We build machining centres and buy their main drives from outside. We want one spindle servo motor, belt-coupled to the spindle, for the whole mid-size range and for spares.

1. Rating: 15 kW continuous at 1,500 rpm (95.5 Nm), 200 Nm for short peaks, and speeds to 7,500 rpm both ways. Rated torque must be available continuously down to a crawl.
2. Supply: our drives give up to 400 V three-phase, 39 A continuous and 82 A peak. Fused 400 V mains is available for auxiliaries.
3. Feedback: the drive reads 1 V sine and cosine, 256 periods a turn, with one reference pulse. It supplies 5 V at 0.2 A, and reads a winding temperature sensor.
4. Mounting: IEC FF300 flange, with a 250 h6 spigot 5 mm high and four 18 mm holes on a 300 mm circle. Shaft horizontal. The M16 bolts go in from the motor side with a ring spanner.
5. Shaft end: 42 k6 x 110 mm, plain, with an M16 centre thread.
6. Belt: 3,000 N at the middle of the shaft end, and a 10 kg pulley. Bearings to last 15,000 hours at a mean 3,000 rpm.
7. Space: 700 mm behind the flange, 230 mm above the shaft axis, 150 mm to each side and below.
8. Mass: 130 kg at most, lifted by crane.
9. Surroundings: coolant spray, oil mist, air up to 40 °C. Winding, bearings and feedback to IP65. There is no cooling water or compressed air.
10. The spindle need not be held with the power off.
11. Connections: an 18 mm power cable; M23 connectors for signals and auxiliary mains.
12. Auxiliaries that wear must be exchangeable without opening the sealed interior.
13. Volume: 1,000 a year. A middle-priced product, bought on price among motors that meet the rating.
14. The maker will have a motor works' usual means: machining, grinding, winding, sheet metal, plastics moulding, welding and painting, with outside foundries, forges, extruders and stamping works.

**Design reasoning**

**Torque at a crawl, and five times base speed**

A magnet rotor is the compact choice. But one that gives 300 V at 1,500 rpm gives 1,500 V at 7,500 rpm if the drive trips. I take a cage induction rotor, whose field dies with the supply. Four poles need about 250 Hz at top speed.

The rotor is 139.1 mm across and 240 long. Rated torque asks for a surface shear of 95.5 / (2 x 0.00365 m³) = 13 kPa, an ordinary level for an air-cooled machine. Each phase has 54 turns of 6 mm², so 39 A gives 6.5 A/mm². The air gap is 0.45 mm. To hold it, the rotor pack is shrunk on its shaft with 0.3 mm a side to spare, then turned between the shaft's own centres.

The cage is die cast in A380, which fills the slots well. It costs conductivity: about 14 MS/m against 34 for 99.7% aluminium. I estimate 3% slip with the pure metal, so about 7% here. Rotor loss then rises from 0.46 to 1.13 kW (15 x 0.07 / 0.93). This is the design's main weakness.

**Heat out through a closed wall**

Water is ruled out. Air drawn through the winding would carry coolant into it. A fan on the shaft loses its flow just when rated torque is wanted at a crawl. So a separate 200 mm axial blower pushes air over the outside, from the rear to the flange, whatever the spindle does.

The tall fins stand in the housing's four corners, where a square cover round a 256 mm body leaves room. The shroud is 260 across, and its inside touches the fin tips at 128.5 from the axis. With an estimated 230 m³/h and 2.6 kW of loss, the air warms by 2,600 / (0.064 x 1.2 x 1,005) = 34 K.

**Holding a steel stator in aluminium**

The housing is extruded 6063-T6. A cast body would need draft: 1° over 332 mm is 5.8 mm a side. The extrusion keeps its fins full length, but its bore must be cut. It comes at 214 and is opened to 220, which leaves a 3 mm shoulder for the stator.

The core is 220.3 across. At 150 °C the housing opens by 23e-6 x 220 x 130 = 0.66 mm, so the core drops in with 0.36 to spare. Cold, the fit presses with 0.15 / (110² x (1/(200,000 x 18.1) + 1/(70,000 x 18))) = 11.6 MPa. That puts 11.6 x 110 / 18 = 71 MPa into the full wall. The weakest section is the 10 mm left under the terminal box's flat, over the last 38 mm of the core: 128 MPa, against a yield of about 160.

**Room for a spanner behind the flange**

The flange bolts lie on the diagonals, 21 mm out from the neck. Tie rods outside the body would take 8 mm of that and leave no room for a ring spanner. I run four M8 rods inside the housing wall, on a 239 mm circle, into blind threads in the front shield. A gusset over each hole restores the wall to 12.9 mm.

Tightened to 20 Nm, each rod pulls 20 / (0.2 x 0.008) = 12.5 kN, or about 12 after the lock nut's drag. Friction at the joints then holds about 4 x 12,000 x 0.12 x 0.12 m = 690 Nm, over three times peak torque. At -20 °C a rod keeps only 8 kN, which holds 460 Nm, still over twice.

**Belt pull and a housing that grows**

The bearing centres are 342.5 mm apart, and the belt pulls 87.5 in front of the first. The front bearing takes 3,000 x 430 / 342.5 = 3.8 kN, or 4.0 kN with pulley and rotor weight. A 6310 of 62 kN lasts (62 / 4.04)³ = 3,600 million turns, or 20,000 hours at 3,000 rpm.

It locates the shaft, clamped between a shoulder of the front shield and an inner cap. When 60 K warmer, the aluminium outgrows the steel by 332 x 11e-6 x 60 = 0.22 mm. So the rear 6208 slides in its seat against a wave spring of about 400 N.

The shaft is C45. Its 42 mm end sees 3,000 x 55 / 7,270 = 23 MPa of bending at the flange face. Tripled for the sharp corner there, that is 69, against a fatigue strength of about 250. A steel ring at each end of the rotor is drilled for balancing.

**Keeping coolant out at 20 m/s**

The seal runs on 50 mm, so its lip sees 19.6 m/s, dry. That is too fast for a plain rubber lip; a PTFE lip on a hardened track takes it. The hardening isn't in the model yet; the shaft needs it under the lip. O-rings seal both shields, the front cap and the encoder cover. Metal stops set the squeeze of the terminal box's flat gaskets from 2 to 1.6 mm, and also earth box and lid.

**Feedback and leads**

A glass-disc encoder resolves more but dislikes oil and shock, and the drive wants only 256 periods. A steel wheel of 256 teeth, module 0.3, sits on the shaft's tail with a magnetic sensor 0.2 mm off. A one-groove track beside the teeth gives the reference.

The terminal box stands over the rear end winding, so six leads rise straight through a window to M6 studs. A brass link makes the star point. The encoder cable passes a bush in the rear shield and is clamped clear of the winding. It ends, with the thermistor's leads, behind an M23 socket. The power cable has an M32 gland. There is no brake, as none is asked for.

**What a thousand a year asks of each piece**

- Shields: grey iron, sand cast, with bearing seats and registers ground.
- Box, lid and encoder cover: A356, gravity die cast with 2 to 3° of draft.
- Shroud, casing and fan wall: DC01 sheet of 1.5 mm, laser cut and bent, so no press tools. The fan ring is spun.
- Caps, balancing rings and encoder wheel: turned C45; the wheel is hobbed.
- Slot liners and wedges: PET film, die cut and folded hot.
- Bought: lamination packs, wire, bearings, seals, blower, sensor, sockets and terminal board.

**Putting together, taking apart**

The wound, varnished stator goes into the hot housing. The shroud follows while the leads lie coiled in the bore. The rotor is balanced on its bearings, gets the front shield and cap, and enters from the front. Tie rods, rear shield, encoder and cover follow, then the blower in its casing, and last the terminal box.

The fan comes off with four M4 screws and a plug. Four more screws free the whole casing. Neither opens the sealed interior.

**Check against the brief**

1. 15 kW continuous, also at a crawl: missed. With a pure aluminium cage I estimate a 92 K winding rise, or 132 °C in 40 °C air. A380 adds 0.7 kW, and PET is at its limit near 130 °C. The remedy is 99.7% aluminium in the same die and an aramid laminate in the slots. 200 Nm peak and 7,500 rpm: to be tested.
2. Supply: wound for 300 V and 39 A at base speed. The current at full load is to be tested with the cage.
3. Feedback: 256 periods and one reference, met; signal quality to be tested. The current of sensor and board has to be summed against 0.2 A, and the buyer asked whether the drive reads a 10 kOhm NTC.
4. Flange: met, with a 250 h6 x 5 spigot and four 18 mm holes on 300. Spanner room: not shown. The room is 21 mm to the neck and 17 to the corner fins. A 24 mm ring is about 18 in radius, so it must slip over the bolt head in the 26 mm before the fins. If a trial fails, the housing's corners must be cut back there.
5. Shaft end: met, 42 k6 x 110 mm, plain, with M16.
6. Bearing life: met by calculation, 20,000 hours against 15,000. Held at 7,500 rpm under full pull, it falls to 8,000. Grease life is to be tested.
7. Space: met by the motor itself. 614 behind the flange, 207 above the axis, 133 to each side, 130 below. The blower's connector plugs in from above, which leaves 80 mm for it and the bend of its cable; that is to be tested, and an angled plug used if a straight one is too long.
8. Mass: met, about 115 kg estimated, with an M10 lifting eye rated 230 kg.
9. IP65: to be tested. The blower and its air path lie outside the sealed body.
10. No holding: met.
11. Connections: met; the gland takes 11 to 21 mm, and both sockets are M23.
12. Exchangeable blower: met.
13. Price: not costed; parts and labour have to be summed and set against rival motors.
14. Maker's means: met, except that the encoder board must come from a circuit-board maker, and hardening, zinc plating and blackening from outside shops.

One more weak spot is the housing in a cold store. At -20 °C the shrink grows by 11e-6 x 220 x 40 = 0.1 mm, and the wall under the terminal box's flat reaches 128 x 0.4 / 0.3 = 171 MPa. It may yield slightly there. Holes are worse: one through the wall about triples the stress at its edge, to 3 x 71 = 213 MPa at the eye bolt, and more at the box screws. So the edges of the eye bolt, tie rod and box screw holes may take a small set even at room temperature. This stays open: the shrink must be lightened, and its grip at full heat worked out anew.

design.py (build123d, millimetres) builds the pieces and their assembly, and ends with product, the parts list, where each made piece names the folder of its shop programs. Its other words: bodies: what moves as one, the first standing still; joins: how the copies of a body hold; joints: a tree, each at 0 in the pose drawn; cables: drawn only; order: each copy with the way it comes from, and how far; show: about six seconds of the product at work; stands: false if it is held, hung or bolted down; mounted: what a wall, door or bench holds; in_place: wound, tied or threaded where it sits; carries: the load of its use; yearly: how many are made in a year; spec: the ratings, loads, sizes and flows of such a product; drives: what moves each axis; tools: tool points with their payload; tolerances: datums, sizes and fits that matter, by piece. Part 1 of 3:

FILE: design.py
"""Main spindle motor, frame size 132: 15 kW four-pole cage induction servo motor with flange, encoder and axial blower."""

from math import asin, cos, degrees, hypot, radians, sin, sqrt, tan

from build123d import *
from build123d import SkipClean


# Names that end in _Y are stations along the shaft, from the flange face to the rear.
AXIS_HEIGHT = 130
DIAGONALS = 45
LEAD_IN = 0.5
PILOT_PLAY = 0.15  # caps, sensor ring and encoder cover
REGISTER_PLAY = 0.01  # shields in the housing: h6 under this size, in H6
SHRINK_FIT = 0.08
STATOR_FIT = 0.3  # shrunk in at 150 C; 0.18 is left at full load, when the aluminium has outgrown the core
BEARING_FIT = 0.01  # k5 on the shaft, H6 in the shields
SEAT_BAND = (0.002, 0.013)  # k5, over the bearing's bore
SLIDE_PLAY = 0.02  # the rear bearing's outer ring slides as the shaft grows
WHEEL_PLAY = 0.01  # keeps the encoder wheel's runout within 0.01
PITCH = {2.5: 0.45, 3: 0.5, 4: 0.7, 5: 0.8, 6: 1, 8: 1.25, 10: 1.5, 16: 2}
CLEAR = {2.5: 2.9, 3: 3.4, 4: 4.5, 5: 5.5, 6: 6.6, 8: 9, 10: 11}
CORD, GROOVE_W, GROOVE_DEPTH = 2.5, 3.4, 2  # O-rings on the registers
SIDE_THREAD, SEAT_THREAD, RING_THREAD, COVER_THREAD, LID_THREAD, POST_THREAD = 12, 10, 10, 10, 12.5, 10  # depths of blind threads
GASKET_T, GASKET_GAP, STOP_D = 2, 1.6, 10  # free, and squeezed until the metal stops round the screws seat

# Flange: IEC 60072 FF300
FLANGE, FLANGE_T, FLANGE_CORNER_D, FLANGE_EDGE, FLANGE_CHAMFER = 260, 14, 335, 2, 1.5
BOLT_CIRCLE, BOLT_HOLE = 300, 18
SPIGOT_D, SPIGOT_H, NECK_ROOT_D = 250, 5, 257.4
RECESS_D, RECESS_STEP_Y, RECESS_FLOOR_D, RECESS_FLOOR_Y = 236, 4, 224, 10
FRONT_WEB_Y, FRONT_HUB_D, FRONT_HUB_Y, CAST_FILLET = 22, 136, 48, 4
REGISTER_D, REGISTER_L, SHIELD_BORE = 222, 10, 208
SPOT_D, SPOT_CIRCLE = 6, 262  # four countersunk spots beside the spigot
ROD_D, ROD_CIRCLE, ROD_HOLE = 8, 239, 10  # the tie rods run inside the housing's wall, and leave the room behind the flange to its M16 bolts
ROD_L, ROD_FRONT_THREAD, ROD_THREAD, ROD_ENGAGED, ROD_TAPPED = 385, 20, 22, 15, 17.5
ROD_NUT_THREAD, ROD_NUT_H = 7, 9.5  # ISO 7040

# Housing: an extrusion with its fins in the four corners
BODY_D, HOUSING_Y, HOUSING_L, FIN_TOP = 256, 40, 332, 128.5
REAR_Y, ROD_Y = HOUSING_Y + HOUSING_L, HOUSING_Y - ROD_ENGAGED
EXTRUDED_BORE, REGISTER_DEPTH = 214, 11  # leaves 3 a side to cut away, and as the stator's shoulder
RIB_W, FIN_RADIUS = 28, 0.8
CHANNEL_X, CHANNEL_W, CHANNEL_FLOOR = 45, 5.5, 120
FINS = [(24.5, 24.5, FIN_TOP, 3.2), (31, 31, FIN_TOP, 3.2), (57, 61, FIN_TOP, 3.2), (64.5, 70, FIN_TOP, 3.2), (72, 74.5, 114, 3.2), (86, 86, 114, 6)]  # root, tip, height, thickness
CHANNEL_FIN_T = 4.5
GUSSET_RADIUS, CORNER_ROOT_RADIUS = 17, 3  # a gusset between the corner fins carries the stator's shrink past each tie rod hole, and clears the flange bolt
SEAT_H, SEAT_W, SEAT_L, SEAT_Y, SEAT_RADIUS = 120, 86, 82, 325, 6  # flat for the terminal box
WINDOW_W, WINDOW_L, WINDOW_Y = 46, 24, 344  # way for the leads
SEAT_SCREWS = (64, 58)

# Active parts
STACK_Y, STACK_L, FINGER_T, FINGER_D = 84, 240, 2, 208
CORE_Y = STACK_Y + FINGER_T
STATOR_D, STATOR_BORE, AIR_GAP = 220, 140, 0.45
STATOR_SLOTS, STATOR_SLOT, SLOT_OPENING = 36, (74.5, 3.3, 87.5, 4.4), 3  # place and radius of each end of a slot
FILM_T, FILM_PLAY, FILM_OVERHANG = 0.3, 0.03, 4
LINER_MOUTH, WEDGE_EDGE = 30, 75.4  # the liner runs to the slot's opening, this angle to either side; the wedge lies inside it and laps it by 4
WEDGE_INSET = 2 * FILM_PLAY + FILM_T
HEAD_GAP, HEAD_L, HEAD_BORE, HEAD_D, HEAD_RADIUS = 8, 30, 152, 194, 9  # end windings
ROTOR_D, ROTOR_BORE = STATOR_BORE - 2 * AIR_GAP, 63
ROTOR_STOCK = 0.3  # a side, turned off the core once it sits on its shaft
ROTOR_SLOTS, ROTOR_SLOT, ROTOR_SKEW = 28, (49, 1.8, 65.2, 3.2), 360 / STATOR_SLOTS  # skewed by one stator slot
END_RING_BORE, END_RING_D, END_RING_L, END_RING_WALL, END_RING_DRAFT = 90, 138, 17, 5.5, 3
# The rotor is balanced on its bearings by drilling radially into these rims, which stand clear of cage and inner cap: 125 g mm for a hole of 5 x 18.
BALANCE_D, BALANCE_T, BALANCE_HUB_D, BALANCE_L, BALANCE_BORE = 108, 8, 78, 21, 60

# Bearings: bore, outside, width, ball, number of balls
FRONT_BEARING, FRONT_BEARING_Y = (50, 110, 27, 19, 8), 19  # 6310
REAR_BEARING, REAR_BEARING_Y = (40, 80, 18, 12, 9), 366  # 6208
FRONT_CLIP, REAR_CLIP = (47, 2, 2.15, 57), (37.5, 1.75, 1.85, 46)  # DIN 471: groove, thickness, groove width, outside
WAVE_D, WAVE_BORE, WAVE_T, WAVE_GAP, WAVE_PRELOAD = 79, 68, 1, 4, 0.2
SEAL_D, SEAL_W, SEAL_Y, SEAL_FIT = 65, 8, 8, 0.1  # DIN 3760 seat; the lip runs dry at 19.6 m/s, so it is of PTFE
SEAL_CASE_T, SEAL_LIP_T, SEAL_LIP_L = 1, 0.6, 2
CAP_D, CAP_Y, CAP_T, CAP_CHAMFER, CAP_BORE, CAP_MOUTH = 140, 5, 9, 2, 51, 56
CAP_CIRCLE, CAP_SCREWS, CAP_COUNTERBORE, CAP_COUNTERBORE_DEPTH = 120, 3, 9.5, 6.5
CAP_RING_D, SMALL_CORD, SMALL_GROOVE, SEAL_RING_T = 132, 1.5, 1.15, 1  # O-ring behind the cap, and copper rings under its screws
CAP_RELIEF_D, CAP_RELIEF, CAP_POCKET_D, INNER_CAP_T, INNER_CAP_BORE = 98, 3, 141, 7, 61
SHOULDER_BORE, CAP_HOLLOW_D, CAP_STAND_OFF = 98, 88, 0.5  # the front bearing stands against a shoulder of the shield, whose bore centres the outer cap; that cap stays clear of the bearing
INNER_CAP_Y = FRONT_BEARING_Y + FRONT_BEARING[2]
INNER_CAP_STEP = FRONT_HUB_Y - INNER_CAP_Y + 0.3  # stands off the hub, so that the screws clamp the bearing on its shoulder and the outer cap on the shield

# Shaft: IEC 60072 end, 42 k6 x 110, with a DIN 332 DS M16 centre
SHAFT_END_D, SHAFT_END_L, SHAFT_CHAMFER = 42, 110, 1
CENTRE_THREAD, CENTRE_DEPTH, CENTRE_MOUTH = 16, 36, 23
COLLAR_D, COLLAR_Y, REAR_RING_Y, REAR_SHOULDER_D, TAIL_D, TAIL_Y = 70, 78, 330, 48, 38, 390
WHEEL_BORE, WHEEL_Y, SHAFT_TAIL_Y, TAIL_THREAD, TAIL_DEPTH, TAIL_MOUTH = 30, 404, 419, 10, 24, 14
SHAFT_STEPS = [  # diameter, and the station where it ends
    (SHAFT_END_D + BEARING_FIT, 0),
    (FRONT_BEARING[0] + BEARING_FIT, INNER_CAP_Y),
    (BALANCE_BORE + SHRINK_FIT, COLLAR_Y),
    (COLLAR_D, STACK_Y),
    (ROTOR_BORE + SHRINK_FIT, REAR_RING_Y),
    (BALANCE_BORE + SHRINK_FIT, REAR_RING_Y + BALANCE_L),
    (REAR_SHOULDER_D, REAR_BEARING_Y),
    (REAR_BEARING[0] + BEARING_FIT, TAIL_Y),
    (TAIL_D, WHEEL_Y),
    (WHEEL_BORE - WHEEL_PLAY, SHAFT_TAIL_Y),
]
SHAFT_GROOVES = [(FRONT_CLIP[0], FRONT_BEARING_Y - FRONT_CLIP[2], FRONT_CLIP[2]), (REAR_CLIP[0], REAR_BEARING_Y + REAR_BEARING[2], REAR_CLIP[2])]

# Rear shield, from the housing's rear face
REAR_D, REAR_T, REAR_WEB_T, REAR_HUB_D, REAR_SHAFT_HOLE = 248, 24, 10, 104, 54
REAR_SEAT_DEPTH = REAR_BEARING_Y + REAR_BEARING[2] + WAVE_GAP - REAR_Y
EAR_D, LUG_W, LUG_HOLE_Y, LUG_LEAD_IN, PAD_D, PAD_H = 22, 16, 387, 2, 16, 5
BOSS_D, BOSS_H, RING_SEAT_DEPTH, NOSE_CHAMFER = 146, 10, 6, 2
LEAD_HOLE, LEAD_HOLE_R, LEAD_HOLE_ANGLE = 13, 62.5, 180  # passes the encoder cable with its plug
CLAMP_AT, CLAMP_THREAD = (-28, 79), 8  # pad for the clamp that keeps the encoder cable off the winding
P_CLIP_W, P_CLIP_T, P_CLIP_REACH = 9, 0.8, 9

# Encoder
WHEEL_MODULE, WHEEL_TEETH, WHEEL_W, WHEEL_L, WHEEL_HUB_D = 0.3, 256, 5, 16, 44
WHEEL_D = WHEEL_MODULE * (WHEEL_TEETH + 2)
TRACK_D, TRACK_W, MARK_W, MARK_DEPTH, MARK_L = 75.8, 5, 1.5, 1.5, 3.5  # reference track behind the teeth, with one groove a turn
WHEEL_HUB_L = WHEEL_L - TRACK_W - WHEEL_W
CLAMP_D, CLAMP_T = 40, 5
RING_D, RING_BORE, RING_T, RING_CIRCLE, RING_SCREWS = 108, 80, 8, 94, 3
RING_COUNTERBORE, RING_COUNTERBORE_DEPTH = 8, 4.5
RING_Y = REAR_Y + REAR_T + BOSS_H - RING_SEAT_DEPTH
SENSOR_GAP, SENSOR_H, SENSOR_ARC, SENSOR_SCREW_ANGLE = 0.2, 12, 84, 36  # the gap is set with a feeler gauge, in the play of the two screws
SENSOR_POST_H, SENSOR_POST_ANGLE, SENSOR_POST_THREAD = 5, 25, 7
SENSOR_STEP = SENSOR_H - MARK_L  # where the face steps down to the reference track
SENSOR_SCREWS, SENSOR_POSTS = ([(side * RING_CIRCLE / 2 * sin(radians(angle)), RING_CIRCLE / 2 * cos(radians(angle))) for side in (-1, 1)] for angle in (SENSOR_SCREW_ANGLE, SENSOR_POST_ANGLE))
BOARD_W, BOARD_H, BOARD_T, BOARD_UP, BOARD_RADIUS, BOARD_HOLE = 68, 36, 1.6, 41, 5, 3.2
BOARD_Y = RING_Y + RING_T + SENSOR_H + SENSOR_POST_H
BOARD_PLUG_X = 30.5
COVER_H, COVER_WALL, COVER_FLANGE_D, COVER_FLANGE_T, COVER_CIRCLE, COVER_DRAFT = 50, 5, 184, 6, 172, 2
JACK_THREAD = 5  # two cover screws, moved to these threads, push the cover off its O-ring

# Shroud, blower casing and blower
SKIN_T, SHROUD, SHROUD_CORNER, SHROUD_RADIUS, SHROUD_Y, SHROUD_L = 1.5, 260, 42, 21.5, 92, 288
SHROUD_SEAM = 4  # open underneath, so that the shroud springs over the fins and its screws draw it onto them
CASING_SEAM = 0.3  # a weld, drawn as its gap
CASING_PLAY, SHEET_HOLE = 1, 6.5  # room for the tolerance of the bends
SHROUD_SCREW_Y = 118
SHROUD_SIDE_SCREW_Y = 350
CASING, CASING_CORNER, CASING_RADIUS, CASING_Y, CASING_L = SHROUD - 2 * SKIN_T - CASING_PLAY, 41, 20, 373, 241
CASING_INSIDE = CASING - 2 * SKIN_T
LUG_SPAN = CASING_INSIDE - 0.4
RIVET_D, RIVET_HOLE, RIVET_X, RIVET_Y = 4, 4.2, 10, 606
WALL_Y, WALL_HOLE, WALL_GAP, TAB_W, TAB_RADIUS = 595, 218, 0.5, 60, 1.5
TAB_L = CASING_Y + CASING_L - WALL_Y
GUARD_CIRCLE, CLINCH_HOLE = 234, 5.4
GROMMET_R, GROMMET_HOLE, GROMMET_ANGLE = 137, 16, 135  # the hole passes the blower's plug, and the grommet is split
CLIP_Y, CLIP_BASE, CLIP_W = 495, 18, 9
CLIP_R = (CASING - CASING_CORNER) / sqrt(2) - SKIN_T
FAN_RING_T, FAN_RING_BORE, FAN_RING_D, FAN_RING_L, FAN_RING_LIP_D, FAN_RING_BELL, FAN_RING_CORNER = 1, 205, 244, 56, 196, 5, 3
GUARD_Y = WALL_Y + SKIN_T + FAN_RING_T
GUARD_T, GUARD_WIRE, GUARD_PITCH, GUARD_RINGS, GUARD_PLATE_D = 4, 2, 9, 8, 76
FAN_D, FAN_BLADES, FAN_MOTOR_D, FAN_BASE_L, FAN_HUB_L, FAN_CIRCLE = 200, 7, 72, 12, 48, 58
FAN_OUTLET_D, FAN_OUTLET_H = 16, 16
BLOWER_SOCKET_X, BLOWER_SOCKET_Y, BLOWER_SOCKET_THREAD, BLOWER_SOCKET_BACK = 64, 420, 20, 14
EARTH_STUD_X, EARTH_STUD_D, EARTH_STUD_L = 16, 4, 10

# Terminal box: its middle lies left of the axis; heights are from the underside of its foot
BOX_X, BOX_Y, BOX_W, BOX_L, BOX_RADIUS, BOX_DRAFT = -8, 305, 174, 160, 8, 2
BOX_Z = AXIS_HEIGHT + SEAT_H + GASKET_GAP
BOX_H, FOOT_H = 67, 9.5
FOOT_W, FOOT_L, FOOT_WALL, FOOT_BOSS, BOX_WALL, BOX_REAR_WALL, BOX_FLOOR = 83, 79, 6, 6, 4, 8, 5
FLOOR_H = FOOT_H + BOX_FLOOR
LID_SCREWS, CORNER_POST = (162, 147), 9
POST_D, POST_H, EARTH_AT = 14, 10, (-62, 330)
ENTRY_H, GLAND_X, GLAND_THREAD, GLAND_SEAT_D, ENTRY_FACE = 41, -45, 32, 44, 77
SOCKET_X, SOCKET_HOLE, SOCKET_SEAT_D, SOCKET_FLANGE, SOCKET_SCREWS = 4, 16, 38, 26, 20
SOCKET_PAD_W, SOCKET_PAD_T, SOCKET_THREAD, SOCKET_BACK = 30, 4, 6, 10  # the pad keeps the socket's threads blind
PLUG_D, PLUG_L, PLUG_NOSE_D, PLUG_NOSE_L, PLUG_BORE, PLUG_BARB, PLUG_KEY, PLUG_PLAY = 14, 10, 11, 7, 9, 0.4, 2, 0.1  # the keyed plugs that latch in the backs of both sockets
LID_W, LID_L, LID_RIM_T, LID_H, LID_RADIUS = 180, 164, 4.5, 16.5, 9
CROWN_W, CROWN_L, CROWN_EDGE, LID_BOSS_D, LID_COUNTERBORE, LID_COUNTERBORE_DEPTH, LID_DRAFT = 169, 154, 3, 16, 10, 7, 3
LID_Z = BOX_Z + BOX_H + GASKET_GAP
TERMINAL_Y, TERMINAL_W, TERMINAL_L, TERMINAL_T, STUD_ROW, STUD_PITCH, STUD_COLLAR, STUD_L = 277, 50, 82, 12, 25, 28, 3, 20
TERMINAL_SINK = 8  # keeps the earthed screw heads 6 from the star link
TERMINAL_Z = BOX_Z + FLOOR_H + POST_H
LUG_Z = TERMINAL_Z + TERMINAL_T + STUD_COLLAR
LUG_T, LUG_REACH, LUG_BARREL, LUG_ANGLES, LINK_W, LINK_T = 1, 21, 6, (50, 50, 90), 12, 2
EARTH_LUG_T, EARTH_LUG_REACH, EARTH_LUG_BARREL = 0.8, 16, 3.4
WASHER_T, SPRING_WASHER_T, STUD_NUT_H = 1.6, 0.5, 5.2
LEAD_D, SIGNAL_D, NTC_LEAD_D, BLOWER_LEAD_D, EARTH_LEAD_D = 4.2, 4.5, 2, 5, 2.5
LEAD_WAYS = [(side * x, y) for side in (-1, 1) for x, y in ((19, 351), (19, 338), (STUD_ROW / 2, 345))]
SIGNAL_WAY, NTC_WAY = (-4, 350), (SOCKET_X, 343)

# Lifting eye (DIN 580 M10) and rating plate
EYE_Y, EYE_TURN, EYE_THREAD, EYE_SHANK, EYE_COLLAR_D, EYE_D, EYE_BORE, EYE_H = 187, 72, 10, 17, 25, 45, 25, 45
PLATE_W, PLATE_L, PLATE_T, PLATE_Y = 38, 75, 0.5, 152

UP = (Align.CENTER, Align.CENTER, Align.MIN)
DOWN = (Align.CENTER, Align.CENTER, Align.MAX)


def half_section(points, rounded=(), radius=0):
    """The (radius, z) outline of a turned piece, with the listed corners rounded."""
    with BuildSketch(Plane.XZ) as section:
        Polygon(*points, align=None)
        if rounded:
            fillet([v for v in section.vertices() if any(hypot(v.X - r, v.Y - z) < 1e-6 for r, z in rounded)], radius)
    return section.sketch


def tapped(size, depth):
    """A blind thread from z = 0 down: the thread, and the tap drill two pitches deeper with its point."""
    core, end = (size - PITCH[size]) / 2, depth + 2 * PITCH[size]
    with BuildPart() as hole:
        revolve(half_section([(0, 0), (size / 2, 0), (size / 2, -depth), (core, -depth), (core, -end), (0, -end - core * tan(radians(20)))]), Axis.Z)
    return hole.part


def on_circle(diameter, count, start):
    return [(diameter / 2 * cos(radians(start + k * 360 / count)), diameter / 2 * sin(radians(start + k * 360 / count))) for k in range(count)]


def on_corners(width, length, x=0, y=0):
    return [(x + a * width / 2, y + b * length / 2) for a in (-1, 1) for b in (-1, 1)]


def slot_shape(slot, inset=0):
    """A drop-shaped slot along +x."""
    near, near_r, far, far_r = slot
    lean = asin((far_r - near_r) / (far - near))
    a, b = near_r - inset, far_r - inset
    p, q = (near - a * sin(lean), a * cos(lean)), (far - b * sin(lean), b * cos(lean))
    with BuildSketch() as shape:
        with BuildLine():
            Line(p, q)
            ThreePointArc(q, (far + b, 0), (q[0], -q[1]))
            Line((q[0], -q[1]), (p[0], -p[1]))
            ThreePointArc((p[0], -p[1]), (near - a, 0), p)
        make_face()
    return shape.sketch


def octagon(across, corner, radius, inset=0):
    """The eight-sided section of the covers."""
    with BuildSketch() as shape:
        Rectangle(across - 2 * inset, across - 2 * inset)
        chamfer(shape.vertices(), corner - inset * (2 - sqrt(2)))
        fillet(shape.vertices(), radius - inset)
    return shape.sketch


def rounded_box(width, length, radius, x=0, y=0, z=0):
    with BuildSketch(Plane.XY.offset(z)) as shape:
        with Locations((x, y)):
            RectangleRounded(width, length, radius)
    return shape.sketch


def register_outline(shoulder, way):
    """A register with its O-ring groove and lead-in, from the shoulder outward."""
    r, start = (REGISTER_D - REGISTER_PLAY) / 2, (REGISTER_L - GROOVE_W) / 2
    steps = [(r, 0), (r, start), (r - GROOVE_DEPTH, start), (r - GROOVE_DEPTH, start + GROOVE_W), (r, start + GROOVE_W), (r, REGISTER_L - 1), (r - 1, REGISTER_L)]
    return [(radius, shoulder + way * z) for radius, z in steps]


def side_plane(angle, distance, z=0):
    """A plane that faces outward from the axis."""
    out = Vector(cos(radians(angle)), sin(radians(angle)), 0)
    return Plane(out * distance + Vector(0, 0, z), x_dir=(-out.Y, out.X, 0), z_dir=out)


def flange_outline(inset=0):
    with BuildSketch() as shape:
        Rectangle(FLANGE - 2 * inset, FLANGE - 2 * inset)
        Circle(FLANGE_CORNER_D / 2 - inset, mode=Mode.INTERSECT)
        fillet(shape.vertices(), 10 - inset)
    return shape.sketch


def make_front_shield():
    seat, pilot, bore, cap_floor = FRONT_BEARING[1] / 2, SHOULDER_BORE / 2, SHIELD_BORE / 2, CAP_Y + CAP_T
    hollow = [(bore, FRONT_WEB_Y), (FRONT_HUB_D / 2, FRONT_WEB_Y)]
    with BuildPart() as shield:
        extrude(flange_outline(), FLANGE_T)
        chamfer(shield.edges().group_by(Axis.Z)[0], FLANGE_CHAMFER)
        fillet(shield.edges().group_by(Axis.Z)[-1], FLANGE_EDGE)
        revolve(half_section([(0, -SPIGOT_H), (SPIGOT_D / 2 - 1, -SPIGOT_H), (SPIGOT_D / 2, 1 - SPIGOT_H), (SPIGOT_D / 2, FLANGE_T), (NECK_ROOT_D / 2, FLANGE_T), (BODY_D / 2, HOUSING_Y),
                              *register_outline(HOUSING_Y, 1), (bore, HOUSING_Y + REGISTER_L), *hollow, (FRONT_HUB_D / 2, FRONT_HUB_Y), (0, FRONT_HUB_Y)], hollow, CAST_FILLET), Axis.Z)
        # Recessed face, pocket for the cap, and bearing seat with its shoulder
        revolve(half_section([(0, -SPIGOT_H), (RECESS_D / 2, -SPIGOT_H), (RECESS_D / 2, RECESS_STEP_Y), (RECESS_FLOOR_D / 2, RECESS_STEP_Y), (RECESS_FLOOR_D / 2, RECESS_FLOOR_Y),
                              (CAP_POCKET_D / 2, RECESS_FLOOR_Y), (CAP_POCKET_D / 2, cap_floor), (pilot + LEAD_IN, cap_floor), (pilot, cap_floor + LEAD_IN), (pilot, FRONT_BEARING_Y), (seat, FRONT_BEARING_Y),
                              (seat, FRONT_HUB_Y - LEAD_IN), (seat + LEAD_IN, FRONT_HUB_Y), (0, FRONT_HUB_Y)]), Axis.Z, mode=Mode.SUBTRACT)
        with PolarLocations(BOLT_CIRCLE / 2, 4, DIAGONALS):
            Hole(BOLT_HOLE / 2)
        with PolarLocations(SPOT_CIRCLE / 2, 4, DIAGONALS):
            Cone(SPOT_D / 2, 0, SPOT_D / 2 * tan(radians(20)), align=UP, mode=Mode.SUBTRACT)
        with Locations((0, 0, HOUSING_Y)), PolarLocations(ROD_CIRCLE / 2, 4, DIAGONALS):
            add(tapped(ROD_D, ROD_TAPPED), mode=Mode.SUBTRACT)
        with PolarLocations(CAP_CIRCLE / 2, CAP_SCREWS, 90):
            Hole(CLEAR[5] / 2)
    return shield.part


def housing_section():
    with BuildSketch() as side:
        with Locations((0, FIN_TOP - 5)):
            Rectangle(RIB_W, 10)
        with Locations((CHANNEL_X, FIN_TOP)):
            Rectangle(CHANNEL_W + 2 * CHANNEL_FIN_T, 16, align=(Align.CENTER, Align.MAX))
        for root, tip, height, t in FINS:
            foot = sqrt((BODY_D / 2) ** 2 - root**2)
            sunk = root - 4 * (tip - root) / (height - foot)
            Polygon((sunk - t / 2, foot - 4), (sunk + t / 2, foot - 4), (tip + t / 2, height), (tip - t / 2, height), align=None)
        mirror(about=Plane.YZ)
    corner, _, _, corner_t = FINS[-1]
    gusset_centre = corner + corner_t / 2 + GUSSET_RADIUS
    with BuildSketch() as gusset:
        with Locations((gusset_centre, gusset_centre)):
            Rectangle(GUSSET_RADIUS + corner_t, GUSSET_RADIUS + corner_t, align=Align.MAX)
            Circle(GUSSET_RADIUS, mode=Mode.SUBTRACT)
    with BuildSketch() as section:
        Circle(BODY_D / 2)
        with PolarLocations(0, 4):
            add(side.sketch)
            with Locations((-CHANNEL_X, CHANNEL_FLOOR), (CHANNEL_X, CHANNEL_FLOOR)):
                Rectangle(CHANNEL_W, 10, align=(Align.CENTER, Align.MIN), mode=Mode.SUBTRACT)
        fillet([v for v in section.vertices() if RIB_W < min(abs(v.X), abs(v.Y)) + 10 and max(abs(v.X), abs(v.Y)) > 100], FIN_RADIUS)
        fillet([v for v in section.vertices() if abs(min(abs(v.X), abs(v.Y)) - corner + corner_t / 2) < 0.01 and abs(hypot(v.X, v.Y) - BODY_D / 2) < 0.01], CORNER_ROOT_RADIUS)
        with PolarLocations(0, 4):
            add(gusset.sketch)
        with PolarLocations(ROD_CIRCLE / 2, 4, DIAGONALS):
            Circle(ROD_HOLE / 2, mode=Mode.SUBTRACT)
        Circle(EXTRUDED_BORE / 2, mode=Mode.SUBTRACT)
    return section.sketch


def make_housing():
    mouth, end = REGISTER_D / 2, HOUSING_L
    with BuildPart() as housing:
        extrude(housing_section(), HOUSING_L)
        # Registers for the shields, and the stator's seat with its shoulder
        revolve(half_section([(0, 0), (mouth + 1, 0), (mouth, 1), (mouth, REGISTER_DEPTH), (0, REGISTER_DEPTH)]), Axis.Z, mode=Mode.SUBTRACT)
        revolve(half_section([(0, CORE_Y - HOUSING_Y), (STATOR_D / 2, CORE_Y - HOUSING_Y), (STATOR_D / 2, end - REGISTER_DEPTH - 1), (mouth, end - REGISTER_DEPTH),
                              (mouth, end - 1), (mouth + 1, end), (0, end)]), Axis.Z, mode=Mode.SUBTRACT)
        # Seat of the terminal box, with the window for the leads
        seat = side_plane(90, SEAT_H, SEAT_Y - HOUSING_Y)
        extrude(seat * rounded_box(SEAT_W, SEAT_L, SEAT_RADIUS), 10, mode=Mode.SUBTRACT)
        extrude(seat * rounded_box(WINDOW_W, WINDOW_L, SEAT_RADIUS, y=WINDOW_Y - SEAT_Y), -20, mode=Mode.SUBTRACT)
        with Locations(seat), GridLocations(*SEAT_SCREWS, 2, 2):
            add(tapped(5, SEAT_THREAD), mode=Mode.SUBTRACT)
        # Threads for the lifting eye and the shroud
        with Locations(side_plane(90, FIN_TOP, EYE_Y - HOUSING_Y)):
            Hole(EYE_THREAD / 2, 25)
        for angle, y in ((90, SHROUD_SCREW_Y), (0, SHROUD_SIDE_SCREW_Y), (180, SHROUD_SIDE_SCREW_Y)):
            with Locations(side_plane(angle, CHANNEL_FLOOR, y - HOUSING_Y)), GridLocations(2 * CHANNEL_X, 0, 2, 1):
                add(tapped(5, SIDE_THREAD), mode=Mode.SUBTRACT)
    return housing.part


def rear_outline(stock=0):
    """Rim, ears for the tie rods, and eight lugs that centre the blower casing, with that much stock on them."""
    with BuildSketch() as shape:
        Circle(REAR_D / 2)
        with PolarLocations(ROD_CIRCLE / 2 - EAR_D / 2, 4, DIAGONALS):
            SlotCenterToCenter(EAR_D, EAR_D)
        with GridLocations(0, 2 * CHANNEL_X, 1, 2):
            Rectangle(LUG_SPAN + 2 * stock, LUG_W)
        with GridLocations(2 * CHANNEL_X, 0, 2, 1):
            Rectangle(LUG_W, LUG_SPAN + 2 * stock)
        fillet([v for v in shape.vertices() if abs(hypot(v.X, v.Y) - REAR_D / 2) < 0.01 and abs(v.Y) > 1], 3)
    return shape.sketch


def make_rear_shield():
    seat, bore, web, top = (REAR_BEARING[1] + SLIDE_PLAY) / 2, SHIELD_BORE / 2, REAR_T - REAR_WEB_T, REAR_T + BOSS_H
    boss, groove = (BOSS_D - PILOT_PLAY) / 2, REAR_T + (BOSS_H - GROOVE_W) / 2
    hollow = [(bore, web), (REAR_HUB_D / 2, web)]
    with BuildPart() as shield:
        extrude(rear_outline(), REAR_T)
        # Lead-ins for the blower casing
        with BuildSketch(Plane.XZ) as lead_in:
            Polygon((LUG_SPAN / 2 - LUG_LEAD_IN, REAR_T), (LUG_SPAN / 2, REAR_T), (LUG_SPAN / 2, REAR_T - LUG_LEAD_IN), align=None)
        with PolarLocations(0, 4):
            add(extrude(lead_in.sketch, CHANNEL_X + LUG_W, both=True, mode=Mode.PRIVATE), mode=Mode.SUBTRACT)
        revolve(half_section([(0, 0), *register_outline(0, -1), (0, -REGISTER_L)]), Axis.Z)
        # Boss for the encoder cover, with its O-ring groove
        revolve(half_section([(0, REAR_T), (boss, REAR_T), (boss, groove), (boss - GROOVE_DEPTH, groove), (boss - GROOVE_DEPTH, groove + GROOVE_W), (boss, groove + GROOVE_W),
                              (boss, top - 1), (boss - 1, top), (0, top)]), Axis.Z)
        revolve(half_section([(bore, -REGISTER_L), *hollow, (REAR_HUB_D / 2, -REGISTER_L)], hollow, CAST_FILLET), Axis.Z, mode=Mode.SUBTRACT)
        revolve(half_section([(bore, -REGISTER_L), (bore + NOSE_CHAMFER, -REGISTER_L), (bore, NOSE_CHAMFER - REGISTER_L)]), Axis.Z, mode=Mode.SUBTRACT)
        with Locations((0, 0, web)), Locations(*on_circle(COVER_CIRCLE, 4, 0), CLAMP_AT):
            Cone(PAD_D / 2 - 1, PAD_D / 2, PAD_H, align=DOWN)
        with Locations(Plane((*CLAMP_AT, web - PAD_H), z_dir=(0, 0, -1))):
            add(tapped(4, CLAMP_THREAD), mode=Mode.SUBTRACT)
        # Bearing seat, shaft hole, and the seat of the sensor ring
        revolve(half_section([(0, -REGISTER_L), (seat + 1, -REGISTER_L), (seat, 1 - REGISTER_L), (seat, REAR_SEAT_DEPTH), (REAR_SHAFT_HOLE / 2, REAR_SEAT_DEPTH),
                              (REAR_SHAFT_HOLE / 2, top - RING_SEAT_DEPTH), (RING_D / 2, top - RING_SEAT_DEPTH), (RING_D / 2, top - LEAD_IN), (RING_D / 2 + LEAD_IN, top), (0, top)]), Axis.Z, mode=Mode.SUBTRACT)
        with PolarLocations(ROD_CIRCLE / 2, 4, DIAGONALS):
            Hole(CLEAR[ROD_D] / 2)
        with PolarLocations(LEAD_HOLE_R, 1, LEAD_HOLE_ANGLE):
            Hole(LEAD_HOLE / 2)
        with Locations((0, 0, top - RING_SEAT_DEPTH)), PolarLocations(RING_CIRCLE / 2, RING_SCREWS, -90):
            add(tapped(4, RING_THREAD), mode=Mode.SUBTRACT)
        with Locations((0, 0, REAR_T)), PolarLocations(COVER_CIRCLE / 2, 4):
            add(tapped(5, COVER_THREAD), mode=Mode.SUBTRACT)
        for angle in (0, 180):
            with Locations(side_plane(angle, LUG_SPAN / 2, LUG_HOLE_Y - REAR_Y)), GridLocations(2 * CHANNEL_X, 0, 2, 1):
                add(tapped(5, SIDE_THREAD), mode=Mode.SUBTRACT)
    return shield.part


def make_tie_rod():
    with BuildPart() as rod:
        Cylinder(ROD_D / 2, ROD_L, align=UP)
        chamfer(rod.edges().filter_by(GeomType.CIRCLE), LEAD_IN)
    return rod.part


def make_bearing_cap():
    spigot, end, floor, seal = (SHOULDER_BORE - PILOT_PLAY) / 2, FRONT_BEARING_Y - CAP_STAND_OFF - CAP_Y, FRONT_BEARING_Y - CAP_RELIEF - CAP_Y, SEAL_Y - CAP_Y
    with BuildPart() as cap:
        revolve(half_section([(CAP_MOUTH / 2, 0), (CAP_D / 2 - CAP_CHAMFER, 0), (CAP_D / 2, CAP_CHAMFER), (CAP_D / 2, CAP_T - SMALL_GROOVE), (CAP_RING_D / 2, CAP_T - SMALL_GROOVE),
                              (CAP_RING_D / 2, CAP_T), (spigot, CAP_T), (spigot, end - LEAD_IN), (spigot - LEAD_IN, end),
                              (CAP_HOLLOW_D / 2, end), (CAP_HOLLOW_D / 2, floor), (SEAL_D / 2 + LEAD_IN, floor), (SEAL_D / 2, floor - LEAD_IN),
                              (SEAL_D / 2, seal), (CAP_BORE / 2, seal), (CAP_BORE / 2, (CAP_MOUTH - CAP_BORE) / 2)]), Axis.Z)
        with PolarLocations(CAP_CIRCLE / 2, CAP_SCREWS, 90):
            Hole(CLEAR[5] / 2)
            Cylinder(CAP_COUNTERBORE / 2, 2 * CAP_COUNTERBORE_DEPTH, mode=Mode.SUBTRACT)
    return cap.part


def make_inner_cap():
    spigot, step, bore = (FRONT_BEARING[1] - PILOT_PLAY) / 2, INNER_CAP_STEP, INNER_CAP_BORE / 2
    with BuildPart() as cap:
        revolve(half_section([(CAP_RELIEF_D / 2, 0), (spigot - LEAD_IN, 0), (spigot, LEAD_IN), (spigot, step), (FRONT_HUB_D / 2, step), (FRONT_HUB_D / 2, step + INNER_CAP_T),
                              (bore, step + INNER_CAP_T), (bore, CAP_RELIEF), (CAP_RELIEF_D / 2, CAP_RELIEF)]), Axis.Z)
        with PolarLocations(CAP_CIRCLE / 2, CAP_SCREWS, 90):
            Hole(5 / 2)
    return cap.part


def shaft_outline():
    """The stepped outside, with a lead-in on every step."""
    points, start = [], -SHAFT_END_L
    for k, (d, end) in enumerate(SHAFT_STEPS):
        r, edge = d / 2, SHAFT_CHAMFER if k < 2 else LEAD_IN
        points += [(r - edge, start), (r, start + edge)] if end <= STACK_Y else [(r, start)]
        points += [(r, end - edge), (r - edge, end)] if end >= STACK_Y else [(r, end)]
        start = end
    return points


def make_shaft():
    with BuildPart() as shaft:
        revolve(half_section([(0, -SHAFT_END_L), *shaft_outline(), (0, SHAFT_TAIL_Y)]), Axis.Z)
        for d, start, width in SHAFT_GROOVES:
            revolve(half_section([(d / 2, start), (d, start), (d, start + width), (d / 2, start + width)]), Axis.Z, mode=Mode.SUBTRACT)
        # Tapped centres with 60 degree seats
        for end, size, depth, mouth in ((Plane((0, 0, -SHAFT_END_L), z_dir=(0, 0, -1)), CENTRE_THREAD, CENTRE_DEPTH, CENTRE_MOUTH), (Plane.XY.offset(SHAFT_TAIL_Y), TAIL_THREAD, TAIL_DEPTH, TAIL_MOUTH)):
            with Locations(end):
                add(tapped(size, depth), mode=Mode.SUBTRACT)
                Cone(0, mouth / 2, mouth / 2 / tan(radians(30)), align=DOWN, mode=Mode.SUBTRACT)
    return shaft.part


def stator_section(outside, bore, relief):
    with BuildSketch() as section:
        Circle(outside / 2)
        Circle(bore / 2, mode=Mode.SUBTRACT)
        with PolarLocations(0, STATOR_SLOTS):
            add(slot_shape(STATOR_SLOT, -relief), mode=Mode.SUBTRACT)
        with PolarLocations(STATOR_BORE / 2, STATOR_SLOTS):
            Rectangle(6, SLOT_OPENING + 2 * relief, mode=Mode.SUBTRACT)
    return section.sketch


def make_stator_core():
    # A welded pack of 0.5 sheets as one solid
    with BuildPart() as core:
        extrude(stator_section(STATOR_D + STATOR_FIT, STATOR_BORE, 0), STACK_L - 2 * FINGER_T)
    return core.part


def make_finger_plate():
    """Keeps the teeth of the outermost sheets from flaring."""
    with BuildPart() as plate:
        extrude(stator_section(FINGER_D, STATOR_BORE + 1, 0.3), FINGER_T)
    return plate.part


def slot_film(inset):
    """A layer of film that lies that far inside the wall of a stator slot."""
    with BuildSketch() as film:
        add(slot_shape(STATOR_SLOT, inset))
        add(slot_shape(STATOR_SLOT, inset + FILM_T), mode=Mode.SUBTRACT)
    return film.sketch


def make_slot_liner():
    near, near_r = STATOR_SLOT[:2]
    with BuildPart() as liner:
        with BuildSketch():
            add(slot_film(FILM_PLAY))
            Polygon((near, 0), *[(near - near_r, side * near_r * tan(radians(LINER_MOUTH))) for side in (1, -1)], align=None, mode=Mode.SUBTRACT)
        extrude(amount=STACK_L + 2 * FILM_OVERHANG)
    return liner.part


def make_slot_wedge():
    with BuildPart() as wedge:
        with BuildSketch():
            add(slot_film(WEDGE_INSET))
            Rectangle(2 * WEDGE_EDGE, STATOR_BORE, mode=Mode.INTERSECT)
        extrude(amount=STACK_L + 2 * FILM_OVERHANG)
    return wedge.part


def coil_side():
    """The wire in one slot: it fills the liner, and the wedge at its inner end."""
    with BuildSketch() as side:
        add(slot_shape(STATOR_SLOT, WEDGE_INSET))
        Rectangle(2 * (WEDGE_EDGE + FILM_PLAY), STATOR_BORE, mode=Mode.SUBTRACT)
        add(slot_shape(STATOR_SLOT, WEDGE_INSET + FILM_T + FILM_PLAY))
    return side.sketch


def make_winding():
    # Coils, phase separators and lacing as one solid
    with BuildPart() as winding:
        with BuildSketch(Plane.XZ):
            with Locations(*[((HEAD_BORE + HEAD_D) / 4, z) for z in (-HEAD_GAP - HEAD_L / 2, STACK_L + HEAD_GAP + HEAD_L / 2)]):
                RectangleRounded((HEAD_D - HEAD_BORE) / 2, HEAD_L, HEAD_RADIUS)
        revolve(axis=Axis.Z)
        with BuildSketch(Plane.XY.offset(STACK_L / 2)):
            with PolarLocations(0, STATOR_SLOTS):
                add(coil_side())
        with SkipClean():
            extrude(amount=STACK_L / 2 + HEAD_GAP + HEAD_RADIUS + 1, both=True, clean=False)
    return winding.part


def rotor_bar():
    with BuildPart() as bar:
        for share in (0, 0.5, 1):
            with BuildSketch(Plane.XY.offset(share * STACK_L)):
                add(slot_shape(ROTOR_SLOT), rotation=share * ROTOR_SKEW)
        loft()
    return bar.part


def make_rotor_core(stock=0):
    # An interlocked pack of 0.5 sheets as one solid
    with BuildPart() as core:
        Cylinder(ROTOR_D / 2 + stock, STACK_L, align=UP)
        Hole(ROTOR_BORE / 2)
        with PolarLocations(0, ROTOR_SLOTS):
            add(rotor_bar(), mode=Mode.SUBTRACT)
    return core.part


def make_cage():
    inner, outer, wall, lean = END_RING_BORE / 2, END_RING_D / 2, END_RING_WALL, END_RING_L * tan(radians(END_RING_DRAFT))
    with BuildPart() as cage:
        with PolarLocations(0, ROTOR_SLOTS):
            add(rotor_bar())
        # End rings, cored to even walls
        for face, way in ((0, -1), (STACK_L, 1)):
            end, floor = face + way * END_RING_L, face + way * wall
            trough = [(outer - lean, end), (outer - wall, end), (outer - wall - lean, floor), (inner + wall + lean, floor), (inner + wall, end), (inner + lean, end)]
            revolve(half_section([(inner, face), (outer, face), *trough], trough, 1), Axis.Z)
    return cage.part


def make_balancing_ring():
    # The balancing holes differ from rotor to rotor and are left out
    bore = BALANCE_BORE / 2
    with BuildPart() as ring:
        revolve(half_section([(bore + LEAD_IN, 0), (BALANCE_HUB_D / 2, 0), (BALANCE_HUB_D / 2, BALANCE_L - BALANCE_T), (BALANCE_D / 2, BALANCE_L - BALANCE_T),
                              (BALANCE_D / 2, BALANCE_L), (bore, BALANCE_L), (bore, LEAD_IN)]), Axis.Z)
    return ring.part


def make_encoder_wheel():
    pitch_r, flank, bore = WHEEL_MODULE * WHEEL_TEETH / 2, tan(radians(20)), WHEEL_BORE / 2
    tooth = [(pitch_r + h * WHEEL_MODULE, side * (90 / WHEEL_TEETH - degrees(h * WHEEL_MODULE * flank / pitch_r))) for side, h in ((-1, -1.25), (-1, 1), (1, 1), (1, -1.25))]
    with BuildPart() as wheel:
        with BuildSketch(Plane.XY.offset(WHEEL_HUB_L)):
            Polygon(*[on_circle(2 * r, 1, k * 360 / WHEEL_TEETH + angle)[0] for k in range(WHEEL_TEETH) for r, angle in tooth], align=None)
        extrude(amount=WHEEL_W)
        Cylinder(WHEEL_HUB_D / 2, WHEEL_HUB_L, align=UP)
        # Reference track, and its groove
        with Locations((0, 0, WHEEL_L)):
            Cylinder(TRACK_D / 2, TRACK_W, align=DOWN)
        with BuildSketch(Plane.XY.offset(WHEEL_L)):
            with Locations((0, TRACK_D / 2)):
                SlotOverall(2 * MARK_DEPTH, MARK_W, rotation=90)
        extrude(amount=-MARK_L, mode=Mode.SUBTRACT)
        revolve(half_section([(0, 0), (bore + LEAD_IN, 0), (bore, LEAD_IN), (bore, WHEEL_L), (0, WHEEL_L)]), Axis.Z, mode=Mode.SUBTRACT)
    return wheel.part


def make_clamp_washer():
    with BuildPart() as washer:
        Cylinder(CLAMP_D / 2, CLAMP_T, align=UP)
        chamfer(washer.edges().sort_by(Axis.Z)[-1], 1)
        Hole(CLEAR[TAIL_THREAD] / 2)
    return washer.part


def make_sensor_ring():
    r = (RING_D - PILOT_PLAY) / 2
    with BuildPart() as ring:
        revolve(half_section([(RING_BORE / 2, 0), (r - LEAD_IN, 0), (r, LEAD_IN), (r, RING_T), (RING_BORE / 2, RING_T)]), Axis.Z)
        with Locations((0, 0, RING_T)), PolarLocations(RING_CIRCLE / 2, RING_SCREWS, -90):
            CounterBoreHole(CLEAR[4] / 2, RING_COUNTERBORE / 2, RING_COUNTERBORE_DEPTH)
        with Locations(*SENSOR_SCREWS):
            Hole(3 / 2)
    return ring.part


def make_encoder_board():
    with BuildPart() as board:
        extrude(rounded_box(BOARD_W, BOARD_H, BOARD_RADIUS, y=BOARD_UP), BOARD_T)
        with Locations(*SENSOR_POSTS):
            Hole(BOARD_HOLE / 2)
    return board.part


def cover_outline(bore):
    """The drafted cup of the encoder cover, from the top of its flange over the crown to the inside."""
    lean, outer = tan(radians(COVER_DRAFT)), BOSS_D / 2 + COVER_WALL + 1
    return [(outer, COVER_FLANGE_T), (outer - (COVER_H - COVER_FLANGE_T) * lean, COVER_H), (0, COVER_H), (0, COVER_H - COVER_WALL), (bore - (COVER_H - COVER_WALL) * lean, COVER_H - COVER_WALL)]


def make_encoder_cover():
    seat, cast_bore = BOSS_D / 2, BOSS_D / 2 - 1
    cup = cover_outline(cast_bore)
    with BuildPart() as cover:
        revolve(half_section([(cast_bore, 0), (COVER_FLANGE_D / 2, 0), (COVER_FLANGE_D / 2, COVER_FLANGE_T), *cup], [cup[0], cup[1], cup[4]], 2), Axis.Z)
        revolve(half_section([(0, 0), (seat + 1, 0), (seat, 1), (seat, BOSS_H + 1), (0, BOSS_H + 1)]), Axis.Z, mode=Mode.SUBTRACT)
        with PolarLocations(COVER_CIRCLE / 2, 4):
            Hole(CLEAR[5] / 2)
        with PolarLocations(COVER_CIRCLE / 2, 2, DIAGONALS):
            Hole(JACK_THREAD / 2)
    return cover.part


def cover_section(across, corner, radius, seam, seam_side):
    """One wrap of sheet, with its seam above (1) or below (-1)."""
    with BuildSketch() as section:
        add(octagon(across, corner, radius))
        add(octagon(across, corner, radius, SKIN_T), mode=Mode.SUBTRACT)
        with Locations((0, seam_side * across / 2)):
            Rectangle(seam, 10, mode=Mode.SUBTRACT)
    return section.sketch


def make_shroud():
    with BuildPart() as shroud:
        extrude(cover_section(SHROUD, SHROUD_CORNER, SHROUD_RADIUS, SHROUD_SEAM, -1), SHROUD_L)
        extrude(side_plane(90, SHROUD / 2, SEAT_Y - SHROUD_Y) * rounded_box(SEAT_W, SEAT_L, SEAT_RADIUS), -SKIN_T, mode=Mode.SUBTRACT)
        with Locations(side_plane(90, SHROUD / 2, EYE_Y - SHROUD_Y)):
            Hole(CLEAR[EYE_THREAD] / 2, SKIN_T)
        for angle, y in ((90, SHROUD_SCREW_Y), (0, SHROUD_SIDE_SCREW_Y), (180, SHROUD_SIDE_SCREW_Y)):
            with Locations(side_plane(angle, SHROUD / 2, y - SHROUD_Y)), GridLocations(2 * CHANNEL_X, 0, 2, 1):
                Hole(SHEET_HOLE / 2, SKIN_T)
    return shroud.part


def make_blower_casing():
    with BuildPart() as casing:
        extrude(cover_section(CASING, CASING_CORNER, CASING_RADIUS, CASING_SEAM, 1), CASING_L)
        for angle in (0, 90, 180):
            with Locations(side_plane(angle, CASING / 2, RIVET_Y - CASING_Y)), GridLocations(2 * RIVET_X, 0, 2, 1):
                Hole(RIVET_HOLE / 2, SKIN_T)
        for angle in (0, 180):
            with Locations(side_plane(angle, CASING / 2, LUG_HOLE_Y - CASING_Y)), GridLocations(2 * CHANNEL_X, 0, 2, 1):
                Hole(SHEET_HOLE / 2, SKIN_T)
        for x, hole in ((BLOWER_SOCKET_X, BLOWER_SOCKET_THREAD + 0.4), (EARTH_STUD_X, EARTH_STUD_D)):
            with Locations(side_plane(90, CASING / 2, BLOWER_SOCKET_Y - CASING_Y)), Locations((x, 0)):
                Hole(hole / 2, SKIN_T)
    return casing.part


def fan_wall_plate():
    """The flat part of the fan wall, notched for its three tabs."""
    with BuildSketch() as plate:
        add(octagon(CASING, CASING_CORNER, CASING_RADIUS, SKIN_T + WALL_GAP))
        with PolarLocations(CASING_INSIDE / 2, 3, 0, 270):
            Rectangle(2 * (SKIN_T + TAB_RADIUS), TAB_W, mode=Mode.SUBTRACT)
            with GridLocations(0, TAB_W + 2, 1, 2):
                SlotOverall(2 * (SKIN_T + TAB_RADIUS + 2), 2, mode=Mode.SUBTRACT)
        Circle(WALL_HOLE / 2, mode=Mode.SUBTRACT)
        with PolarLocations(GUARD_CIRCLE / 2, 4, DIAGONALS):
            Circle(CLINCH_HOLE / 2, mode=Mode.SUBTRACT)
        with PolarLocations(GROMMET_R, 1, GROMMET_ANGLE):
            Circle(GROMMET_HOLE / 2, mode=Mode.SUBTRACT)
    return plate.sketch


def make_fan_wall():
    edge, bend = CASING_INSIDE / 2, SKIN_T + TAB_RADIUS
    with BuildPart() as tab:
        with BuildSketch(Plane.XZ):
            with Locations((edge - bend, bend)):
                Circle(bend)
                Circle(TAB_RADIUS, mode=Mode.SUBTRACT)
                Rectangle(bend, bend, align=(Align.MIN, Align.MAX), mode=Mode.INTERSECT)
            with Locations((edge, bend)):
                Rectangle(SKIN_T, TAB_L - bend, align=(Align.MAX, Align.MIN))
        extrude(amount=TAB_W / 2, both=True)
        with Locations(side_plane(0, edge, RIVET_Y - WALL_Y)), GridLocations(2 * RIVET_X, 0, 2, 1):
            Hole(RIVET_HOLE / 2, SKIN_T)
    with BuildPart() as wall:
        extrude(fan_wall_plate(), SKIN_T)
        with PolarLocations(0, 3, 0, 270):
            add(tab.part)
    return wall.part

def make_fan_ring():
    r, t, top = FAN_RING_BORE / 2, FAN_RING_T, FAN_RING_L
    with BuildPart() as ring:
        with BuildSketch(Plane.XZ) as section:
            Polygon((FAN_RING_LIP_D / 2, 0), (FAN_RING_LIP_D / 2, -t), (r + t, -t), (r + t, top - t), (FAN_RING_D / 2, top - t), (FAN_RING_D / 2, top), (r, top), (r, 0), align=None)
            for x, z, radius in ((r, 0, FAN_RING_CORNER), (r + t, -t, FAN_RING_CORNER + t), (r, top, FAN_RING_BELL + t), (r + t, top - t, FAN_RING_BELL)):
                fillet(section.vertices().sort_by_distance((x, z, 0))[0], radius)
        revolve(axis=Axis.Z)
        with PolarLocations(GUARD_CIRCLE / 2, 4, DIAGONALS):
            Hole(CLEAR[4] / 2)
    return ring.part


def box_room():
    """The inside of the terminal box at its rim, with a post in each corner and a pad behind the signal socket."""
    with BuildSketch() as room:
        with Locations((0, (BOX_WALL - BOX_REAR_WALL) / 2)):
            Rectangle(BOX_W - 2 * BOX_WALL, BOX_L - BOX_WALL - BOX_REAR_WALL)
        with GridLocations(LID_SCREWS[0] + 20, LID_SCREWS[1] + 20, 2, 2):
            RectangleRounded(20 + 2 * CORNER_POST, 20 + 2 * CORNER_POST, 4, mode=Mode.SUBTRACT)
        fillet([v for v in room.vertices() if abs(v.X) > LID_SCREWS[0] / 2 + 1 or abs(v.Y - (BOX_WALL - BOX_REAR_WALL) / 2) > (BOX_L - BOX_WALL - BOX_REAR_WALL) / 2 - 0.01], 3)
        with Locations((SOCKET_X - BOX_X, BOX_L / 2 - BOX_REAR_WALL)):
            Trapezoid(SOCKET_PAD_W + 2 * SOCKET_PAD_T / tan(radians(30)), SOCKET_PAD_T, 30, rotation=180, align=(Align.CENTER, Align.MIN), mode=Mode.SUBTRACT)
    return room.sketch


def box_casting(stock=0):
    """The terminal box as cast, with stock on its rim, foot and posts."""
    lean, foot = tan(radians(BOX_DRAFT)), (-BOX_X, SEAT_Y - BOX_Y)
    narrow, top = (BOX_H - FOOT_H) * lean, BOX_H + stock
    with BuildPart() as box:
        extrude(rounded_box(BOX_W - 2 * narrow, BOX_L - 2 * narrow, BOX_RADIUS - narrow, z=FOOT_H), top - FOOT_H, taper=-BOX_DRAFT)
        fillet(box.edges().group_by(Axis.Z)[0], 2)
        extrude(rounded_box(FOOT_W, FOOT_L, SEAT_RADIUS, *foot, FOOT_H), -FOOT_H - stock, taper=BOX_DRAFT)
        with BuildSketch(Plane((*foot, -stock))) as hollow:
            Rectangle(FOOT_W - 2 * FOOT_WALL, FOOT_L - 2 * FOOT_WALL)
            with GridLocations(SEAT_SCREWS[0] + 20, SEAT_SCREWS[1] + 20, 2, 2):
                Rectangle(20 + 2 * FOOT_BOSS, 20 + 2 * FOOT_BOSS, mode=Mode.SUBTRACT)
            fillet(hollow.vertices(), 1.5)
        extrude(amount=FOOT_H + stock, taper=BOX_DRAFT, mode=Mode.SUBTRACT)
        extrude(Plane.XY.offset(top) * box_room(), FLOOR_H - top, taper=BOX_DRAFT, mode=Mode.SUBTRACT)
        fillet(box.edges().filter_by_position(Axis.Z, FLOOR_H - 0.01, FLOOR_H + 0.01), 1)
        extrude(rounded_box(WINDOW_W, WINDOW_L, SEAT_RADIUS, -BOX_X, WINDOW_Y - BOX_Y, FOOT_H), BOX_FLOOR, taper=-BOX_DRAFT, mode=Mode.SUBTRACT)
        with BuildSketch(Plane.XY.offset(FLOOR_H)):
            with Locations(*box_posts()):
                Circle(POST_D / 2)
        extrude(amount=POST_H + stock, taper=LID_DRAFT)
    return box.part


def box_posts():
    """Two posts for the terminal board and one for the earth screw."""
    return [(-BOX_X, TERMINAL_Y - BOX_Y + side * STUD_PITCH / 2) for side in (-1, 1)] + [(EARTH_AT[0] - BOX_X, EARTH_AT[1] - BOX_Y)]


def entry_plane(x):
    return Plane((x - BOX_X, ENTRY_FACE, ENTRY_H), x_dir=(-1, 0, 0), z_dir=(0, 1, 0))


def make_terminal_box():
    with BuildPart() as box:
        add(box_casting())
        # Stops that set the gaskets' squeeze, and earth lid and housing metal to metal
        with Locations((0, 0, BOX_H + GASKET_GAP)), GridLocations(*LID_SCREWS, 2, 2):
            Cylinder(STOP_D / 2, GASKET_GAP, align=DOWN)
            add(tapped(5, LID_THREAD), mode=Mode.SUBTRACT)
        with Locations((-BOX_X, SEAT_Y - BOX_Y)), GridLocations(*SEAT_SCREWS, 2, 2):
            Cylinder(STOP_D / 2, GASKET_GAP, align=DOWN)
        with Locations((-BOX_X, SEAT_Y - BOX_Y, FLOOR_H)), GridLocations(*SEAT_SCREWS, 2, 2):
            CounterBoreHole(CLEAR[5] / 2, 5, 1, FLOOR_H + GASKET_GAP)
        for post, size in zip(box_posts(), (5, 5, 6)):
            with Locations((*post, FLOOR_H + POST_H)):
                add(tapped(size, POST_THREAD), mode=Mode.SUBTRACT)
        # Spot faces and openings for the gland and the signal socket
        for x, seat, hole in ((GLAND_X, GLAND_SEAT_D, GLAND_THREAD), (SOCKET_X, SOCKET_SEAT_D, SOCKET_HOLE)):
            with Locations(entry_plane(x)):
                Cylinder(seat / 2, 5, align=UP, mode=Mode.SUBTRACT)
                Hole(hole / 2, BOX_REAR_WALL + SOCKET_PAD_T)
        with Locations(entry_plane(SOCKET_X)), GridLocations(SOCKET_SCREWS, SOCKET_SCREWS, 2, 2):
            add(tapped(2.5, SOCKET_THREAD), mode=Mode.SUBTRACT)
    return box.part


def lid_casting(stock=0):
    """The lid as cast, with stock under its rim."""
    with BuildPart() as lid:
        extrude(rounded_box(CROWN_W, CROWN_L, 6, z=LID_RIM_T), LID_H - LID_RIM_T, taper=LID_DRAFT)
        fillet(lid.edges().group_by(Axis.Z)[-1], CROWN_EDGE)
        extrude(rounded_box(LID_W, LID_L, LID_RADIUS, z=-stock), LID_RIM_T + stock, taper=LID_DRAFT)
        fillet(lid.edges().filter_by_position(Axis.Z, LID_RIM_T - 0.01, LID_RIM_T + 0.01).filter_by(lambda e: abs(e.center().X) > CROWN_W / 2 + 1 or abs(e.center().Y) > CROWN_L / 2 + 1), 1.5)
        with BuildSketch(Plane.XY.offset(LID_RIM_T - 1)):
            with GridLocations(*LID_SCREWS, 2, 2):
                Circle(LID_BOSS_D / 2 - 0.8)
        extrude(amount=LID_H - LID_RIM_T + 1, taper=LID_DRAFT)
        with BuildSketch(Plane.XY.offset(-stock)) as room:
            Rectangle(CROWN_W - 2 * BOX_WALL, CROWN_L - 2 * BOX_WALL)
            with GridLocations(LID_SCREWS[0] + 20, LID_SCREWS[1] + 20, 2, 2):
                RectangleRounded(20 + LID_BOSS_D, 20 + LID_BOSS_D, 3, mode=Mode.SUBTRACT)
            fillet([v for v in room.vertices() if abs(v.X) > CROWN_W / 2 - BOX_WALL - 0.01 or abs(v.Y) > CROWN_L / 2 - BOX_WALL - 0.01], 2.5)
        extrude(amount=LID_H - BOX_WALL + stock, taper=LID_DRAFT, mode=Mode.SUBTRACT)
        fillet(lid.edges().filter_by_position(Axis.Z, LID_H - BOX_WALL - 0.01, LID_H - BOX_WALL + 0.01), 1.5)
    return lid.part


def make_lid():
    with BuildPart() as lid:
        add(lid_casting())
        with Locations((0, 0, LID_H)), GridLocations(*LID_SCREWS, 2, 2):
            CounterBoreHole(CLEAR[5] / 2, LID_COUNTERBORE / 2, LID_COUNTERBORE_DEPTH, LID_H)
    return lid.part


def make_lid_gasket():
    with BuildPart() as gasket:
        with BuildSketch():
            RectangleRounded(BOX_W + 2, BOX_L + 2, BOX_RADIUS)
            add(box_room(), mode=Mode.SUBTRACT)
            with GridLocations(*LID_SCREWS, 2, 2):
                Circle(STOP_D / 2 + 0.3, mode=Mode.SUBTRACT)
        extrude(amount=GASKET_T)
    return gasket.part


def make_box_gasket():
    with BuildPart() as gasket:
        with BuildSketch():
            RectangleRounded(FOOT_W, FOOT_L, SEAT_RADIUS)
            with GridLocations(*SEAT_SCREWS, 2, 2):
                Circle(STOP_D / 2 + 0.3, mode=Mode.SUBTRACT)
            # Box and motor are one sealed room: the leads pass with their lugs and plug on
            add(rounded_box(WINDOW_W, WINDOW_L, SEAT_RADIUS, y=WINDOW_Y - SEAT_Y), mode=Mode.SUBTRACT)
        extrude(amount=GASKET_T)
    return gasket.part


def make_star_link():
    with BuildPart() as link:
        with BuildSketch():
            SlotCenterToCenter(2 * STUD_PITCH, LINK_W, rotation=90)
            with GridLocations(0, STUD_PITCH, 1, 3):
                Circle(CLEAR[6] / 2, mode=Mode.SUBTRACT)
        extrude(amount=LINK_T)
    return link.part


def make_rating_plate():
    with BuildPart() as plate:
        extrude(rounded_box(PLATE_W, PLATE_L, 2), PLATE_T)
    return plate.part


# Bought parts
CAP_HEADS = {2.5: (4.5, 2), 3: (5.5, 2.5), 4: (7, 3), 5: (8.5, 4), 6: (10, 5), 10: (16, 8)}  # ISO 4762: head, key


def hexagon(across_flats, z=0):
    with BuildSketch(Plane.XY.offset(z)) as shape:
        RegularPolygon(across_flats / 2, 6, major_radius=False)
    return shape.sketch


def make_cap_screw(size, length):
    head, key = CAP_HEADS[size]
    with BuildPart() as screw:
        revolve(half_section([(0, -length), (0.38 * size, -length), (size / 2, 0.12 * size - length), (size / 2, 0), (head / 2, 0), (head / 2, 0.9 * size), (head / 2 - 0.08 * size, size), (0, size)]), Axis.Z)
        extrude(hexagon(key, size), -0.55 * size, mode=Mode.SUBTRACT)
    return screw.part


def make_button_screw(length):
    with BuildPart() as screw:
        with BuildSketch(Plane.XZ):
            with BuildLine():
                Polyline((1.9, 2.75), (0, 2.75), (0, -length), (1.9, -length), (2.5, 0.6 - length), (2.5, 0), (4.75, 0), (4.75, 0.4))
                RadiusArc((1.9, 2.75), (4.75, 0.4), 5)
            make_face()
        revolve(axis=Axis.Z)
        extrude(hexagon(3, 2.75), -1.65, mode=Mode.SUBTRACT)
    return screw.part


def make_nut(size, across_flats, height):
    with BuildPart() as nut:
        extrude(hexagon(across_flats), height)
        Hole(size / 2)
    return nut.part
